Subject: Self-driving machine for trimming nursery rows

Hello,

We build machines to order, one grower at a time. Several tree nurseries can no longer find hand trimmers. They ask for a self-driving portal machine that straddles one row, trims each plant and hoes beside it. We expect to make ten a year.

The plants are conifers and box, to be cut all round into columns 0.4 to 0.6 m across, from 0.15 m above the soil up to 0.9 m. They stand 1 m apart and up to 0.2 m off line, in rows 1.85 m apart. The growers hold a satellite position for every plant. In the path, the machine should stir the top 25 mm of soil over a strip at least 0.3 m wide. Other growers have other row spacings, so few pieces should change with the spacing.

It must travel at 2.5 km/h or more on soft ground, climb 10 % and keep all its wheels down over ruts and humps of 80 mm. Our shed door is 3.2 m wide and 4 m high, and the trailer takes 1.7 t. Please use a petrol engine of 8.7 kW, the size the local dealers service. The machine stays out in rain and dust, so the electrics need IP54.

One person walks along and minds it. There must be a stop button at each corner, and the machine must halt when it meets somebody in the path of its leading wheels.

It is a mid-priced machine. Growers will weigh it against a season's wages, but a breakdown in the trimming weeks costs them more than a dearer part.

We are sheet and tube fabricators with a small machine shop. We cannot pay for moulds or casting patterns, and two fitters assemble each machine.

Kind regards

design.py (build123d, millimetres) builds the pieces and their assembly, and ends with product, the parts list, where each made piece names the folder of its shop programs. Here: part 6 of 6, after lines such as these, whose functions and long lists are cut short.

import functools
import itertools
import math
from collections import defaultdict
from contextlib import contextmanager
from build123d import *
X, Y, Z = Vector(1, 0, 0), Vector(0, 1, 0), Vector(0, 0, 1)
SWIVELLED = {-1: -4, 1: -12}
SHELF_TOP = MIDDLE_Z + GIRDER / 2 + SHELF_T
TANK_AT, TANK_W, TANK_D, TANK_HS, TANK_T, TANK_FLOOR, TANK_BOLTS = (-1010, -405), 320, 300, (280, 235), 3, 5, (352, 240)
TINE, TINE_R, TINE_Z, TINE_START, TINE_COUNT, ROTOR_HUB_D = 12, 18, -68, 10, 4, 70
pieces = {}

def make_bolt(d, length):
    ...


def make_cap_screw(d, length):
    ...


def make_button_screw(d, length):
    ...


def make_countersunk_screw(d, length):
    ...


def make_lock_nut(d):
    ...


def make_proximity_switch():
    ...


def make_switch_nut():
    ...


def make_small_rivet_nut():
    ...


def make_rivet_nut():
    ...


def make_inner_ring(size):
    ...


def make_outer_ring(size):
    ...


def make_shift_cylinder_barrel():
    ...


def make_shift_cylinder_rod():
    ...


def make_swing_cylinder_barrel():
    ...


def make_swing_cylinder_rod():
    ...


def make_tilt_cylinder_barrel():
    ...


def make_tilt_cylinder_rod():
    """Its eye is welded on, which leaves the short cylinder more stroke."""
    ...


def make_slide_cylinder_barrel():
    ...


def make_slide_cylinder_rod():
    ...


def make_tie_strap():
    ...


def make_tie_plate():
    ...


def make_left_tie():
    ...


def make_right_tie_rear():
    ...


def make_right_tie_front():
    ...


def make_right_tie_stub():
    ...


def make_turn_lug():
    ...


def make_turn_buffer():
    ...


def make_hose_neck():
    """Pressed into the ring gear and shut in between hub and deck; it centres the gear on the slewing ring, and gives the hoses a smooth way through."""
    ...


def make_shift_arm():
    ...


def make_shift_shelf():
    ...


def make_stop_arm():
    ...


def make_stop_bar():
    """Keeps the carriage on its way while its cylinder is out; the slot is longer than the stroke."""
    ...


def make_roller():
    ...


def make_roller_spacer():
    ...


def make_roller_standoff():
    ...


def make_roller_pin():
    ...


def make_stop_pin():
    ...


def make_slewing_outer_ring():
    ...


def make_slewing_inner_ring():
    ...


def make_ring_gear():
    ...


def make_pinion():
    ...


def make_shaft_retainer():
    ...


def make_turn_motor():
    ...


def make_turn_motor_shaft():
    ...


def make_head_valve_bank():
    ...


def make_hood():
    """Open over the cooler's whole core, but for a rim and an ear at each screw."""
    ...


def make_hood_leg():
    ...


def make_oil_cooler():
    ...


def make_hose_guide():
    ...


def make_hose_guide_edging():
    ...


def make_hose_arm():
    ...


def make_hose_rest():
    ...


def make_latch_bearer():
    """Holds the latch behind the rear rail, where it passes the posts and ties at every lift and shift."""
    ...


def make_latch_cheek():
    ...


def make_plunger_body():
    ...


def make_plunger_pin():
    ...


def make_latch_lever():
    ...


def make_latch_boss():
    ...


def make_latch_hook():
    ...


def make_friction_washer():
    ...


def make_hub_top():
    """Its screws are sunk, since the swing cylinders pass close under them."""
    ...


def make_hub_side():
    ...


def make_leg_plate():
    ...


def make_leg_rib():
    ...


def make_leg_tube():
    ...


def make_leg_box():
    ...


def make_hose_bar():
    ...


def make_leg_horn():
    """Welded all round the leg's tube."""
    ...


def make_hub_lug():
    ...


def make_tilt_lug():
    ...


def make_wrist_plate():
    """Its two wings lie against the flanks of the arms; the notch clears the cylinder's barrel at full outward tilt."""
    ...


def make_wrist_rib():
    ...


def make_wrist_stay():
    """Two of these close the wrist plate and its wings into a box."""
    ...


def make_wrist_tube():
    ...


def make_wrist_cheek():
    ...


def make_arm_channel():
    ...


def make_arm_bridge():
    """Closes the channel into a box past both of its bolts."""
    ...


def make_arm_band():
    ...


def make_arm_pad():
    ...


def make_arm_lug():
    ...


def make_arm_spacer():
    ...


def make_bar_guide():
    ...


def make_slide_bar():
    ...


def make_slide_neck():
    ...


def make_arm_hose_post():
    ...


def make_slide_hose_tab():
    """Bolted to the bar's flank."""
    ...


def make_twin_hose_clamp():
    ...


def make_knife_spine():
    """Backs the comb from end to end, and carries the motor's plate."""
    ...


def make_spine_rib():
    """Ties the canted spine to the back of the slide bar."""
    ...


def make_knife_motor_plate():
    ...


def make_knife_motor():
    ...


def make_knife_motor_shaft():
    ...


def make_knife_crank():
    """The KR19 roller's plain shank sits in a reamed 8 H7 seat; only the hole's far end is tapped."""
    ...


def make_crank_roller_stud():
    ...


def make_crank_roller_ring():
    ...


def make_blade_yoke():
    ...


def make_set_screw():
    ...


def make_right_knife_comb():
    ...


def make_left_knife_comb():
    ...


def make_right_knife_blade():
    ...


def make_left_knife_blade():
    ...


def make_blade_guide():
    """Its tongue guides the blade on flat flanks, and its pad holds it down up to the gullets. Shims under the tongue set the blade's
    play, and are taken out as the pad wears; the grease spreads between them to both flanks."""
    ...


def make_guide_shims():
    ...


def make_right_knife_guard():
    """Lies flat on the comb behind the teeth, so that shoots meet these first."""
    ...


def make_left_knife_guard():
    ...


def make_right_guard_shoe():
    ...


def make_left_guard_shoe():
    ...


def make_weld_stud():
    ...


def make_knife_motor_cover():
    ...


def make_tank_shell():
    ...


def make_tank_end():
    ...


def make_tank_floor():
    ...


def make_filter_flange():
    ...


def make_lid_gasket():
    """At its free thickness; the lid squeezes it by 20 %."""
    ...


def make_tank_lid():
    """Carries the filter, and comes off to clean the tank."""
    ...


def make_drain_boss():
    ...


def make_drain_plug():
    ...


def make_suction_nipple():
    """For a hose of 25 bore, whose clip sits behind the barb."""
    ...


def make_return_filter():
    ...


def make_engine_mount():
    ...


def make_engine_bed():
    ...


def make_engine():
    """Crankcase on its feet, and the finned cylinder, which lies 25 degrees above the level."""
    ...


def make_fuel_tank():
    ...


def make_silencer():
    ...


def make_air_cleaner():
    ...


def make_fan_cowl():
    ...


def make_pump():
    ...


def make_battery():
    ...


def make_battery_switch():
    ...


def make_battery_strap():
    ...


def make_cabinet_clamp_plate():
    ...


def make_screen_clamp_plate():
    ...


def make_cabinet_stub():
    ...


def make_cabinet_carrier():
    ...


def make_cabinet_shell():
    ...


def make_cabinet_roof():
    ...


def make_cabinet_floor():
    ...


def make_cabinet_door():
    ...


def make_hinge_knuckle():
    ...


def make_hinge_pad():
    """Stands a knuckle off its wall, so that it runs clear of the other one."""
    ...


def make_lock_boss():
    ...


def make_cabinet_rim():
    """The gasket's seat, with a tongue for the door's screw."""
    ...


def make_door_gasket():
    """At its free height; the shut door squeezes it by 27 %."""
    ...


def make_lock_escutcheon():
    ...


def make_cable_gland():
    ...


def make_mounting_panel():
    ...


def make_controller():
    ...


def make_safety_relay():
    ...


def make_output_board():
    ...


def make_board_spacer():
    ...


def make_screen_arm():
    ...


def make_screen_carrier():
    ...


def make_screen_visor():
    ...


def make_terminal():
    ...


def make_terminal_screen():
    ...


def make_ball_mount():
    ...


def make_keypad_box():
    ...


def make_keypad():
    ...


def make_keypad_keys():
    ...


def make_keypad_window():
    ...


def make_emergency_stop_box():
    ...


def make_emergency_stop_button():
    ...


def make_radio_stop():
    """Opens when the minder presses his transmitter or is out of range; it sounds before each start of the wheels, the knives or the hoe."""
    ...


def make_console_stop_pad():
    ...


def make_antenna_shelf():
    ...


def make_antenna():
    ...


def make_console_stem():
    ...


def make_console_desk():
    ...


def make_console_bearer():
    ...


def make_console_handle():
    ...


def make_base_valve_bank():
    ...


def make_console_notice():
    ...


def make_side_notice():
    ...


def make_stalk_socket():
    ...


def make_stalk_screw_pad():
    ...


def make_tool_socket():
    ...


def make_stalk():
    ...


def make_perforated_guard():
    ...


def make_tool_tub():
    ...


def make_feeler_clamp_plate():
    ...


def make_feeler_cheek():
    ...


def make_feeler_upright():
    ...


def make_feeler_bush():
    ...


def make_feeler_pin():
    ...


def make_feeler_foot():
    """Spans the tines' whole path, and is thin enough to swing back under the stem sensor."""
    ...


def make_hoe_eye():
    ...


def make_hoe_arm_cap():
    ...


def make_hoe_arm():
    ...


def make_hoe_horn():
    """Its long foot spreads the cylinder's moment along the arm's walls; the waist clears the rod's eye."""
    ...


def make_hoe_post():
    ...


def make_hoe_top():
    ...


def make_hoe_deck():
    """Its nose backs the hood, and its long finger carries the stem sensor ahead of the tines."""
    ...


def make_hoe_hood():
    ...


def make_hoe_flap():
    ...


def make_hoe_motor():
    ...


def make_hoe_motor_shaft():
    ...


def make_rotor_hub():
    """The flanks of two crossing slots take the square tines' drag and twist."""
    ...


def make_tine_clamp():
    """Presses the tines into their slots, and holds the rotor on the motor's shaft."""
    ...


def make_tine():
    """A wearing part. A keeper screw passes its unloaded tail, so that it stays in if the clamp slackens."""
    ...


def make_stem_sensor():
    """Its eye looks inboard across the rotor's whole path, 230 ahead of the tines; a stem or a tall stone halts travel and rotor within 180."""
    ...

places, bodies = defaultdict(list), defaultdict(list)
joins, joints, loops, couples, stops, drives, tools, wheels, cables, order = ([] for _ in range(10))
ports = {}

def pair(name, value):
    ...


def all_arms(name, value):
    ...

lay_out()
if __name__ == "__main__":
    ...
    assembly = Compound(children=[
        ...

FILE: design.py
        *[at * make_stop_arm() for at in places["Stop arm"]],  # Stop arm
        *[at * make_latch_bearer() for at in places["Latch bearer"]],  # Latch bearer
        *[at * make_latch_cheek() for at in places["Latch cheek"]],  # Latch cheek
        *[at * make_turn_buffer() for at in places["Turn buffer"]],  # Turn buffer
        *[at * make_slewing_outer_ring() for at in places["Slewing outer ring"]],  # Slewing outer ring
        *[at * make_slewing_inner_ring() for at in places["Slewing inner ring"]],  # Slewing inner ring
        *[at * make_turn_motor() for at in places["Turn motor"]],  # Turn motor
        *[at * make_turn_motor_shaft() for at in places["Turn motor shaft"]],  # Turn motor shaft
        *[at * make_pinion() for at in places["Pinion"]],  # Pinion
        *[at * make_shaft_retainer() for at in places["Shaft retainer"]],  # Shaft retainer
        *[at * make_head_valve_bank() for at in places["Head valve bank"]],  # Head valve bank
        *[at * make_ring_gear() for at in places["Ring gear"]],  # Ring gear
        *[at * make_hose_neck() for at in places["Hose neck"]],  # Hose neck
        *[at * make_hub_top() for at in places["Hub top"]],  # Hub top
        *[at * make_turn_lug() for at in places["Turn lug"]],  # Turn lug
        *[at * make_hub_lug() for at in places["Hub lug"]],  # Hub lug
        *[at * make_hub_side() for at in places["Hub side"]],  # Hub side
        *[at * make_roller() for at in places["Roller"]],  # Roller
        *[at * make_roller_spacer() for at in places["Roller spacer"]],  # Roller spacer
        *[at * make_roller_standoff() for at in places["Roller standoff"]],  # Roller standoff
        *[at * make_roller_pin() for at in places["Roller pin"]],  # Roller pin
        *[at * make_shift_cylinder_barrel() for at in places["Shift cylinder barrel"]],  # Shift cylinder barrel
        *[at * make_shift_cylinder_rod() for at in places["Shift cylinder rod"]],  # Shift cylinder rod
        *[at * make_shift_arm() for at in places["Shift arm"]],  # Shift arm
        *[at * make_shift_shelf() for at in places["Shift shelf"]],  # Shift shelf
        *[at * make_stop_bar() for at in places["Stop bar"]],  # Stop bar
        *[at * make_stop_pin() for at in places["Stop pin"]],  # Stop pin
        *[at * make_latch_lever() for at in places["Latch lever"]],  # Latch lever
        *[at * make_latch_boss() for at in places["Latch boss"]],  # Latch boss
        *[at * make_latch_hook() for at in places["Latch hook"]],  # Latch hook
        *[at * make_friction_washer() for at in places["Friction washer"]],  # Friction washer
        *[at * make_plunger_body() for at in places["Plunger body"]],  # Plunger body
        *[at * make_plunger_pin() for at in places["Plunger pin"]],  # Plunger pin
        *[at * make_proximity_switch() for at in places["Proximity switch"]],  # Proximity switch
        *[at * make_switch_nut() for at in places["Switch nut"]],  # Switch nut
        *[at * make_hood() for at in places["Hood"]],  # Hood
        *[at * make_hood_leg() for at in places["Hood leg"]],  # Hood leg
        *[at * make_oil_cooler() for at in places["Oil cooler"]],  # Oil cooler
        *[at * make_hose_arm() for at in places["Hose arm"]],  # Hose arm
        *[at * make_hose_guide() for at in places["Hose guide"]],  # Hose guide
        *[at * make_hose_guide_edging() for at in places["Hose guide edging"]],  # Hose guide edging
        *[at * make_rivet_nut() for at in places["Rivet nut"]],  # Rivet nut
        *[at * make_hose_rest() for at in places["Hose rest"]],  # Hose rest
        *[at * make_left_tie() for at in places["Left tie"]],  # Left tie
        *[at * make_tie_plate() for at in places["Tie plate"]],  # Tie plate
        *[at * make_tie_strap() for at in places["Tie strap"]],  # Tie strap
        *[at * make_right_tie_rear() for at in places["Right tie rear"]],  # Right tie rear
        *[at * make_right_tie_front() for at in places["Right tie front"]],  # Right tie front
        *[at * make_right_tie_stub() for at in places["Right tie stub"]],  # Right tie stub
        *[at * make_antenna_shelf() for at in places["Antenna shelf"]],  # Antenna shelf
        *[at * make_antenna() for at in places["Antenna"]],  # Antenna
        *[at * make_swing_cylinder_barrel() for at in places["Swing cylinder barrel"]],  # Swing cylinder barrel
        *[at * make_swing_cylinder_rod() for at in places["Swing cylinder rod"]],  # Swing cylinder rod
        *[at * make_leg_tube() for at in places["Leg tube"]],  # Leg tube
        *[at * make_leg_box() for at in places["Leg box"]],  # Leg box
        *[at * make_leg_horn() for at in places["Leg horn"]],  # Leg horn
        *[at * make_tilt_lug() for at in places["Tilt lug"]],  # Tilt lug
        *[at * make_leg_plate() for at in places["Leg plate"]],  # Leg plate
        *[at * make_leg_rib() for at in places["Leg rib"]],  # Leg rib
        *[at * make_hose_bar() for at in places["Hose bar"]],  # Hose bar
        *[at * make_wrist_plate() for at in places["Wrist plate"]],  # Wrist plate
        *[at * make_wrist_tube() for at in places["Wrist tube"]],  # Wrist tube
        *[at * make_wrist_stay() for at in places["Wrist stay"]],  # Wrist stay
        *[at * make_wrist_cheek() for at in places["Wrist cheek"]],  # Wrist cheek
        *[at * make_wrist_rib() for at in places["Wrist rib"]],  # Wrist rib
        *[at * make_arm_channel() for at in places["Arm channel"]],  # Arm channel
        *[at * make_arm_band() for at in places["Arm band"]],  # Arm band
        *[at * make_arm_pad() for at in places["Arm pad"]],  # Arm pad
        *[at * make_arm_bridge() for at in places["Arm bridge"]],  # Arm bridge
        *[at * make_arm_lug() for at in places["Arm lug"]],  # Arm lug
        *[at * make_arm_hose_post() for at in places["Arm hose post"]],  # Arm hose post
        *[at * make_twin_hose_clamp() for at in places["Twin hose clamp"]],  # Twin hose clamp
        *[at * make_bar_guide() for at in places["Bar guide"]],  # Bar guide
        *[at * make_slide_bar() for at in places["Slide bar"]],  # Slide bar
        *[at * make_slide_neck() for at in places["Slide neck"]],  # Slide neck
        *[at * make_spine_rib() for at in places["Spine rib"]],  # Spine rib
        *[at * make_knife_spine() for at in places["Knife spine"]],  # Knife spine
        *[at * make_knife_motor_plate() for at in places["Knife motor plate"]],  # Knife motor plate
        *[at * make_knife_motor() for at in places["Knife motor"]],  # Knife motor
        *[at * make_knife_motor_shaft() for at in places["Knife motor shaft"]],  # Knife motor shaft
        *[at * make_knife_crank() for at in places["Knife crank"]],  # Knife crank
        *[at * make_set_screw() for at in places["Set screw, thread lock"]],  # Set screw, thread lock
        *[at * make_crank_roller_stud() for at in places["Crank roller stud"]],  # Crank roller stud
        *[at * make_crank_roller_ring() for at in places["Crank roller ring"]],  # Crank roller ring
        *[at * make_left_knife_comb() for at in places["Left knife comb"]],  # Left knife comb
        *[at * make_left_knife_blade() for at in places["Left knife blade"]],  # Left knife blade
        *[at * make_blade_yoke() for at in places["Blade yoke"]],  # Blade yoke
        *[at * make_guide_shims() for at in places["Guide shims"]],  # Guide shims
        *[at * make_blade_guide() for at in places["Blade guide"]],  # Blade guide
        *[at * make_left_guard_shoe() for at in places["Left guard shoe"]],  # Left guard shoe
        *[at * make_weld_stud() for at in places["Weld stud"]],  # Weld stud
        *[at * make_left_knife_guard() for at in places["Left knife guard"]],  # Left knife guard
        *[at * make_slide_hose_tab() for at in places["Slide hose tab"]],  # Slide hose tab
        *[at * make_slide_cylinder_barrel() for at in places["Slide cylinder barrel"]],  # Slide cylinder barrel
        *[at * make_slide_cylinder_rod() for at in places["Slide cylinder rod"]],  # Slide cylinder rod
        *[at * make_arm_spacer() for at in places["Arm spacer"]],  # Arm spacer
        *[at * make_knife_motor_cover() for at in places["Knife motor cover"]],  # Knife motor cover
        *[at * make_right_knife_comb() for at in places["Right knife comb"]],  # Right knife comb
        *[at * make_right_knife_blade() for at in places["Right knife blade"]],  # Right knife blade
        *[at * make_right_guard_shoe() for at in places["Right guard shoe"]],  # Right guard shoe
        *[at * make_right_knife_guard() for at in places["Right knife guard"]],  # Right knife guard
        *[at * make_tilt_cylinder_barrel() for at in places["Tilt cylinder barrel"]],  # Tilt cylinder barrel
        *[at * make_tilt_cylinder_rod() for at in places["Tilt cylinder rod"]],  # Tilt cylinder rod
        *[at * make_engine_mount() for at in places["Engine mount"]],  # Engine mount
        *[at * make_engine_bed() for at in places["Engine bed"]],  # Engine bed
        *[at * make_engine() for at in places["Engine"]],  # Engine
        *[at * make_fuel_tank() for at in places["Fuel tank"]],  # Fuel tank
        *[at * make_silencer() for at in places["Silencer"]],  # Silencer
        *[at * make_air_cleaner() for at in places["Air cleaner"]],  # Air cleaner
        *[at * make_fan_cowl() for at in places["Fan cowl"]],  # Fan cowl
        *[at * make_pump() for at in places["Pump"]],  # Pump
        *[at * make_tank_floor() for at in places["Tank floor"]],  # Tank floor
        *[at * make_tank_shell() for at in places["Tank shell"]],  # Tank shell
        *[at * make_tank_end() for at in places["Tank end"]],  # Tank end
        *[at * make_suction_nipple() for at in places["Suction nipple"]],  # Suction nipple
        *[at * make_filter_flange() for at in places["Filter flange"]],  # Filter flange
        *[at * make_drain_boss() for at in places["Drain boss"]],  # Drain boss
        *[at * make_drain_plug() for at in places["Drain plug"]],  # Drain plug
        *[at * make_lid_gasket() for at in places["Lid gasket"]],  # Lid gasket
        *[at * make_tank_lid() for at in places["Tank lid"]],  # Tank lid
        *[at * make_return_filter() for at in places["Return filter"]],  # Return filter
        *[at * make_battery() for at in places["Battery"]],  # Battery
        *[at * make_battery_strap() for at in places["Battery strap"]],  # Battery strap
        *[at * make_battery_switch() for at in places["Battery switch"]],  # Battery switch
        *[at * make_cabinet_clamp_plate() for at in places["Cabinet clamp plate"]],  # Cabinet clamp plate
        *[at * make_cabinet_stub() for at in places["Cabinet stub"]],  # Cabinet stub
        *[at * make_cabinet_carrier() for at in places["Cabinet carrier"]],  # Cabinet carrier
        *[at * make_radio_stop() for at in places["Radio stop"]],  # Radio stop
        *[at * make_cabinet_shell() for at in places["Cabinet shell"]],  # Cabinet shell
        *[at * make_cabinet_floor() for at in places["Cabinet floor"]],  # Cabinet floor
        *[at * make_cabinet_roof() for at in places["Cabinet roof"]],  # Cabinet roof
        *[at * make_cabinet_rim() for at in places["Cabinet rim"]],  # Cabinet rim
        *[at * make_hinge_pad() for at in places["Hinge pad"]],  # Hinge pad
        *[at * make_hinge_knuckle() for at in places["Hinge knuckle"]],  # Hinge knuckle
        *[at * make_cable_gland() for at in places["Cable gland"]],  # Cable gland
        *[at * make_mounting_panel() for at in places["Mounting panel"]],  # Mounting panel
        *[at * make_board_spacer() for at in places["Board spacer"]],  # Board spacer

        *[at * make_output_board() for at in places["Output board"]],  # Output board
        *[at * make_controller() for at in places["Controller"]],  # Controller
        *[at * make_safety_relay() for at in places["Safety relay"]],  # Safety relay
        *[at * make_cabinet_door() for at in places["Cabinet door"]],  # Cabinet door
        *[at * make_lock_boss() for at in places["Lock boss"]],  # Lock boss
        *[at * make_door_gasket() for at in places["Door gasket"]],  # Door gasket
        *[at * make_lock_escutcheon() for at in places["Lock escutcheon"]],  # Lock escutcheon
        *[at * make_screen_clamp_plate() for at in places["Screen clamp plate"]],  # Screen clamp plate
        *[at * make_screen_arm() for at in places["Screen arm"]],  # Screen arm
        *[at * make_screen_carrier() for at in places["Screen carrier"]],  # Screen carrier
        *[at * make_screen_visor() for at in places["Screen visor"]],  # Screen visor
        *[at * make_terminal() for at in places["Terminal"]],  # Terminal
        *[at * make_terminal_screen() for at in places["Terminal screen"]],  # Terminal screen
        *[at * make_ball_mount() for at in places["Ball mount"]],  # Ball mount
        *[at * make_keypad_box() for at in places["Keypad box"]],  # Keypad box
        *[at * make_keypad() for at in places["Keypad"]],  # Keypad
        *[at * make_keypad_keys() for at in places["Keypad keys"]],  # Keypad keys
        *[at * make_keypad_window() for at in places["Keypad window"]],  # Keypad window
        *[at * make_emergency_stop_box() for at in places["Emergency stop box"]],  # Emergency stop box
        *[at * make_emergency_stop_button() for at in places["Emergency stop button"]],  # Emergency stop button
        *[at * make_console_desk() for at in places["Console desk"]],  # Console desk
        *[at * make_console_stem() for at in places["Console stem"]],  # Console stem
        *[at * make_console_bearer() for at in places["Console bearer"]],  # Console bearer
        *[at * make_console_handle() for at in places["Console handle"]],  # Console handle
        *[at * make_console_stop_pad() for at in places["Console stop pad"]],  # Console stop pad
        *[at * make_base_valve_bank() for at in places["Base valve bank"]],  # Base valve bank
        *[at * make_small_rivet_nut() for at in places["Small rivet nut"]],  # Small rivet nut
        *[at * make_console_notice() for at in places["Console notice"]],  # Console notice
        *[at * make_side_notice() for at in places["Side notice"]],  # Side notice
        *[at * make_stalk_socket() for at in places["Stalk socket"]],  # Stalk socket
        *[at * make_stalk_screw_pad() for at in places["Stalk screw pad"]],  # Stalk screw pad
        *[at * make_tool_socket() for at in places["Tool socket"]],  # Tool socket
        *[at * make_stalk() for at in places["Stalk"]],  # Stalk
        *[at * make_perforated_guard() for at in places["Perforated guard"]],  # Perforated guard
        *[at * make_tool_tub() for at in places["Tool tub"]],  # Tool tub
        *[at * make_feeler_clamp_plate() for at in places["Feeler clamp plate"]],  # Feeler clamp plate
        *[at * make_feeler_cheek() for at in places["Feeler cheek"]],  # Feeler cheek
        *[at * make_feeler_upright() for at in places["Feeler upright"]],  # Feeler upright
        *[at * make_feeler_foot() for at in places["Feeler foot"]],  # Feeler foot
        *[at * make_feeler_bush() for at in places["Feeler bush"]],  # Feeler bush
        *[at * make_feeler_pin() for at in places["Feeler pin"]],  # Feeler pin
        *[at * make_hoe_arm() for at in places["Hoe arm"]],  # Hoe arm
        *[at * make_hoe_horn() for at in places["Hoe horn"]],  # Hoe horn
        *[at * make_hoe_arm_cap() for at in places["Hoe arm cap"]],  # Hoe arm cap
        *[at * make_hoe_eye() for at in places["Hoe eye"]],  # Hoe eye
        *[at * make_hoe_post() for at in places["Hoe post"]],  # Hoe post
        *[at * make_hoe_top() for at in places["Hoe top"]],  # Hoe top
        *[at * make_hoe_deck() for at in places["Hoe deck"]],  # Hoe deck
        *[at * make_hoe_motor() for at in places["Hoe motor"]],  # Hoe motor
        *[at * make_hoe_motor_shaft() for at in places["Hoe motor shaft"]],  # Hoe motor shaft
        *[at * make_stem_sensor() for at in places["Stem sensor"]],  # Stem sensor
        *[at * make_rotor_hub() for at in places["Rotor hub"]],  # Rotor hub
        *[at * make_tine() for at in places["Tine"]],  # Tine
        *[at * make_tine_clamp() for at in places["Tine clamp"]],  # Tine clamp
        *[at * make_hoe_hood() for at in places["Hoe hood"]],  # Hoe hood
        *[at * make_hoe_flap() for at in places["Hoe flap"]],  # Hoe flap
        *[at * make_bolt(8, 16) for at in places["Bolt M8x16, thread lock"]],  # Bolt M8x16, thread lock
        *[at * make_bolt(8, 20) for at in places["Bolt M8x20, thread lock"]],  # Bolt M8x20, thread lock
        *[at * make_bolt(8, 25) for at in places["Bolt M8x25, thread lock"]],  # Bolt M8x25, thread lock
        *[at * make_bolt(8, 50) for at in places["Bolt M8x50"]],  # Bolt M8x50
        *[at * make_bolt(8, 60) for at in places["Bolt M8x60"]],  # Bolt M8x60
        *[at * make_bolt(8, 65) for at in places["Bolt M8x65"]],  # Bolt M8x65
        *[at * make_bolt(8, 70) for at in places["Bolt M8x70"]],  # Bolt M8x70
        *[at * make_bolt(8, 190) for at in places["Bolt M8x190, thread lock"]],  # Bolt M8x190, thread lock
        *[at * make_bolt(10, 20) for at in places["Bolt M10x20, thread lock"]],  # Bolt M10x20, thread lock
        *[at * make_bolt(10, 25) for at in places["Bolt M10x25, thread lock"]],  # Bolt M10x25, thread lock
        *[at * make_bolt(10, 65) for at in places["Bolt M10x65"]],  # Bolt M10x65
        *[at * make_bolt(12, 25) for at in places["Bolt M12x25, nylon patch"]],  # Bolt M12x25, nylon patch
        *[at * make_bolt(12, 25) for at in places["Bolt M12x25, thread lock"]],  # Bolt M12x25, thread lock
        *[at * make_bolt(12, 30) for at in places["Bolt M12x30, thread lock"]],  # Bolt M12x30, thread lock
        *[at * make_bolt(12, 35) for at in places["Bolt M12x35, thread lock"]],  # Bolt M12x35, thread lock
        *[at * make_bolt(12, 70) for at in places["Bolt M12x70"]],  # Bolt M12x70
        *[at * make_bolt(12, 100) for at in places["Bolt M12x100"]],  # Bolt M12x100
        *[at * make_bolt(12, 100) for at in places["Bolt M12x100, thread lock"]],  # Bolt M12x100, thread lock
        *[at * make_bolt(12, 110) for at in places["Bolt M12x110"]],  # Bolt M12x110
        *[at * make_bolt(12, 120) for at in places["Bolt M12x120"]],  # Bolt M12x120
        *[at * make_bolt(12, 120) for at in places["Bolt M12x120, thread lock"]],  # Bolt M12x120, thread lock
        *[at * make_bolt(12, 160) for at in places["Bolt M12x160"]],  # Bolt M12x160
        *[at * make_bolt(14, 20) for at in places["Bolt M14x20, thread lock"]],  # Bolt M14x20, thread lock
        *[at * make_button_screw(6, 10) for at in places["Button screw M6x10"]],  # Button screw M6x10
        *[at * make_button_screw(6, 10) for at in places["Button screw M6x10, thread lock"]],  # Button screw M6x10, thread lock
        *[at * make_button_screw(6, 12) for at in places["Button screw M6x12, thread lock"]],  # Button screw M6x12, thread lock
        *[at * make_button_screw(6, 16) for at in places["Button screw M6x16, thread lock"]],  # Button screw M6x16, thread lock
        *[at * make_button_screw(8, 10) for at in places["Button screw M8x10, thread lock"]],  # Button screw M8x10, thread lock
        *[at * make_button_screw(8, 12) for at in places["Button screw M8x12, thread lock"]],  # Button screw M8x12, thread lock
        *[at * make_button_screw(8, 16) for at in places["Button screw M8x16, thread lock"]],  # Button screw M8x16, thread lock
        *[at * make_button_screw(8, 20) for at in places["Button screw M8x20"]],  # Button screw M8x20
        *[at * make_button_screw(8, 20) for at in places["Button screw M8x20, thread lock"]],  # Button screw M8x20, thread lock
        *[at * make_cap_screw(3, 12) for at in places["Cap screw M3x12, thread lock"]],  # Cap screw M3x12, thread lock
        *[at * make_cap_screw(5, 30) for at in places["Cap screw M5x30, thread lock"]],  # Cap screw M5x30, thread lock
        *[at * make_cap_screw(6, 16) for at in places["Cap screw M6x16, thread lock"]],  # Cap screw M6x16, thread lock
        *[at * make_cap_screw(6, 16) for at in places["Cap screw M6x16, nylon patch"]],  # Cap screw M6x16, nylon patch
        *[at * make_cap_screw(6, 20) for at in places["Cap screw M6x20, thread lock"]],  # Cap screw M6x20, thread lock
        *[at * make_cap_screw(6, 20) for at in places["Cap screw M6x20"]],  # Cap screw M6x20
        *[at * make_cap_screw(8, 20) for at in places["Cap screw M8x20, thread lock"]],  # Cap screw M8x20, thread lock
        *[at * make_cap_screw(8, 25) for at in places["Cap screw M8x25"]],  # Cap screw M8x25
        *[at * make_cap_screw(8, 30) for at in places["Cap screw M8x30"]],  # Cap screw M8x30
        *[at * make_cap_screw(8, 45) for at in places["Cap screw M8x45, thread lock"]],  # Cap screw M8x45, thread lock
        *[at * make_cap_screw(8, 65) for at in places["Cap screw M8x65"]],  # Cap screw M8x65
        *[at * make_cap_screw(10, 25) for at in places["Cap screw M10x25, thread lock"]],  # Cap screw M10x25, thread lock
        *[at * make_cap_screw(10, 30) for at in places["Cap screw M10x30, thread lock"]],  # Cap screw M10x30, thread lock
        *[at * make_cap_screw(12, 25) for at in places["Cap screw M12x25, thread lock"]],  # Cap screw M12x25, thread lock
        *[at * make_cap_screw(12, 30) for at in places["Cap screw M12x30, thread lock"]],  # Cap screw M12x30, thread lock
        *[at * make_countersunk_screw(6, 20) for at in places["Countersunk screw M6x20, thread lock"]],  # Countersunk screw M6x20, thread lock
        *[at * make_countersunk_screw(10, 60) for at in places["Countersunk screw M10x60, thread lock"]],  # Countersunk screw M10x60, thread lock
        *[at * make_inner_ring("6004") for at in places["Bearing 6004 inner ring"]],  # Bearing 6004 inner ring
        *[at * make_inner_ring("6205") for at in places["Bearing 6205 inner ring"]],  # Bearing 6205 inner ring
        *[at * make_lock_nut(6) for at in places["Lock nut M6"]],  # Lock nut M6
        *[at * make_lock_nut(8) for at in places["Lock nut M8"]],  # Lock nut M8
        *[at * make_lock_nut(10) for at in places["Lock nut M10"]],  # Lock nut M10
        *[at * make_lock_nut(12) for at in places["Lock nut M12"]],  # Lock nut M12
        *[at * make_lock_nut(16) for at in places["Lock nut M16"]],  # Lock nut M16
        *[at * make_outer_ring("6004") for at in places["Bearing 6004 outer ring"]],  # Bearing 6004 outer ring
        *[at * make_outer_ring("6205") for at in places["Bearing 6205 outer ring"]],  # Bearing 6205 outer ring
    ])

    product = {
        "name": "Autonomous nursery field robot: hydraulic portal shape trimmer",
        "yearly": 10,
        "pieces": pieces, "bodies": bodies, "joins": joins, "joints": joints, "loops": loops, "couples": couples, "stops": stops,
        "drives": drives, "tools": tools, "order": order,
        # Oil: to the valve bank on the console, with the relief (190 bar) and dump valves, and by its carry-over to that on the carriage. The pump gives
        #   32 l/min up to 125 bar (8.2 kW with the charging); above that its second stage unloads, and 18 l/min (7.3 kW) give the wheels' peak at 182 bar
        #   and the knives' at 150. Port reliefs keep the cylinders and the hoe to 150 bar. With a tenth of leakage in each motor,
        #   travel takes 19.3 and the hoe 11.1 l/min. At a plant the two leading knives take 22.2 and the turn 6.7, which leaves 3 for swing, tilt or slide;
        #   81 bar at a knife, 13 in the hoses and 16 in the valves make 110 bar and 7.3 kW.
        #   Each cylinder and motor has the valve of its name (BASE_VALVES, HEAD_VALVES) and two hoses, a leg's knife motors one between them; its driver reads
        #   its encoder, or the stem sensor, through the cable beside them. Pressure in a drive hose releases that wheel's brake.
        #   The feeler's and the latch's switches go to spare inputs of the two banks.
        # +12V, 18 A: battery and charging coil; main switch, 40 A fuse, 2 x 6 mm2 to J1 and the 25 A fuse of the output board. The banks work in turn,
        #   so it draws 16 A at most. It feeds
        #   J2, 6.75 A, fuse 10 A: controller, and through it the antenna, terminal, keypad and the carriage's valve bank, each on a cable of its own;
        #   J5, 6.7 A, fuse 10 A: the cooler's fans, switched by Q2;  J3, fuse 7.5 A: the safety relay and the radio stop, 0.5 A.
        # +12V_SAFE, 4.5 A: through the safety relay's contacts, which the four stop buttons, the two bumpers and the radio stop open (a chain on each side).
        #   The machine works unmanned only within range of its minder's transmitter. This rail feeds
        #   J4: the console's valve bank, its dump valve (Q3) and the brake valve that vents the drive hoses (Q4);  J6: the engine's run relay (Q1).
        # +3V3, 60 mA: U1 on the output board, for its microcontroller and CAN transceiver. The starter hangs on the main switch.
        "cables": cables,
        "rolls": {"along": Y, "wheels": wheels},
        "digs": [f"Tine-{k + 1}" for k in range(TINE_COUNT)],
        "show": [
            {"move": {"lift": 180, "hoe lift": -7, "left swivel": -SWIVELLED[-1], "right swivel": -SWIVELLED[1], **pair("swing", 14), **pair("tilt", -12)}, "seconds": 1.2},
            {"move": {"roll": 900, "hoe rotor": 1080}, "seconds": 1.5},
            {"move": {"side shift": 80, "hoe lift": 12, **pair("swing", -6), **pair("tilt", 8)}, "seconds": 1},
            {"move": {"head turn": 95, **pair("swing", -11), **pair("tilt", 24), **all_arms("slide", 180), "front right knife crank": 1440, "rear left knife crank": 1440}, "seconds": 1.4},
            {"move": {"head turn": -95, "rear right knife crank": 3240, "front left knife crank": 3240}, "seconds": 3, "steady": True},
            {"move": {"head turn": 0, "side shift": 0, "hoe lift": 0, **pair("swing", 0), **pair("tilt", 0), **all_arms("slide", 0)}, "seconds": 1.4},
        ],
        "spec": {
            "grams": 1370000,
            "watts": 8700, "rpm": 3600,  # the engine's
            "size": [2650, 3400, 3450], "ip": 54, "use": "vehicle, outdoor",
            "flows": [{"of": "hydraulic oil", "bar": 0.3, "in": (*TANK_AT, SHELF_TOP + 100), "out": ports["tank suction"][1] - Y * 3, "bore": 18}],
        },
    }
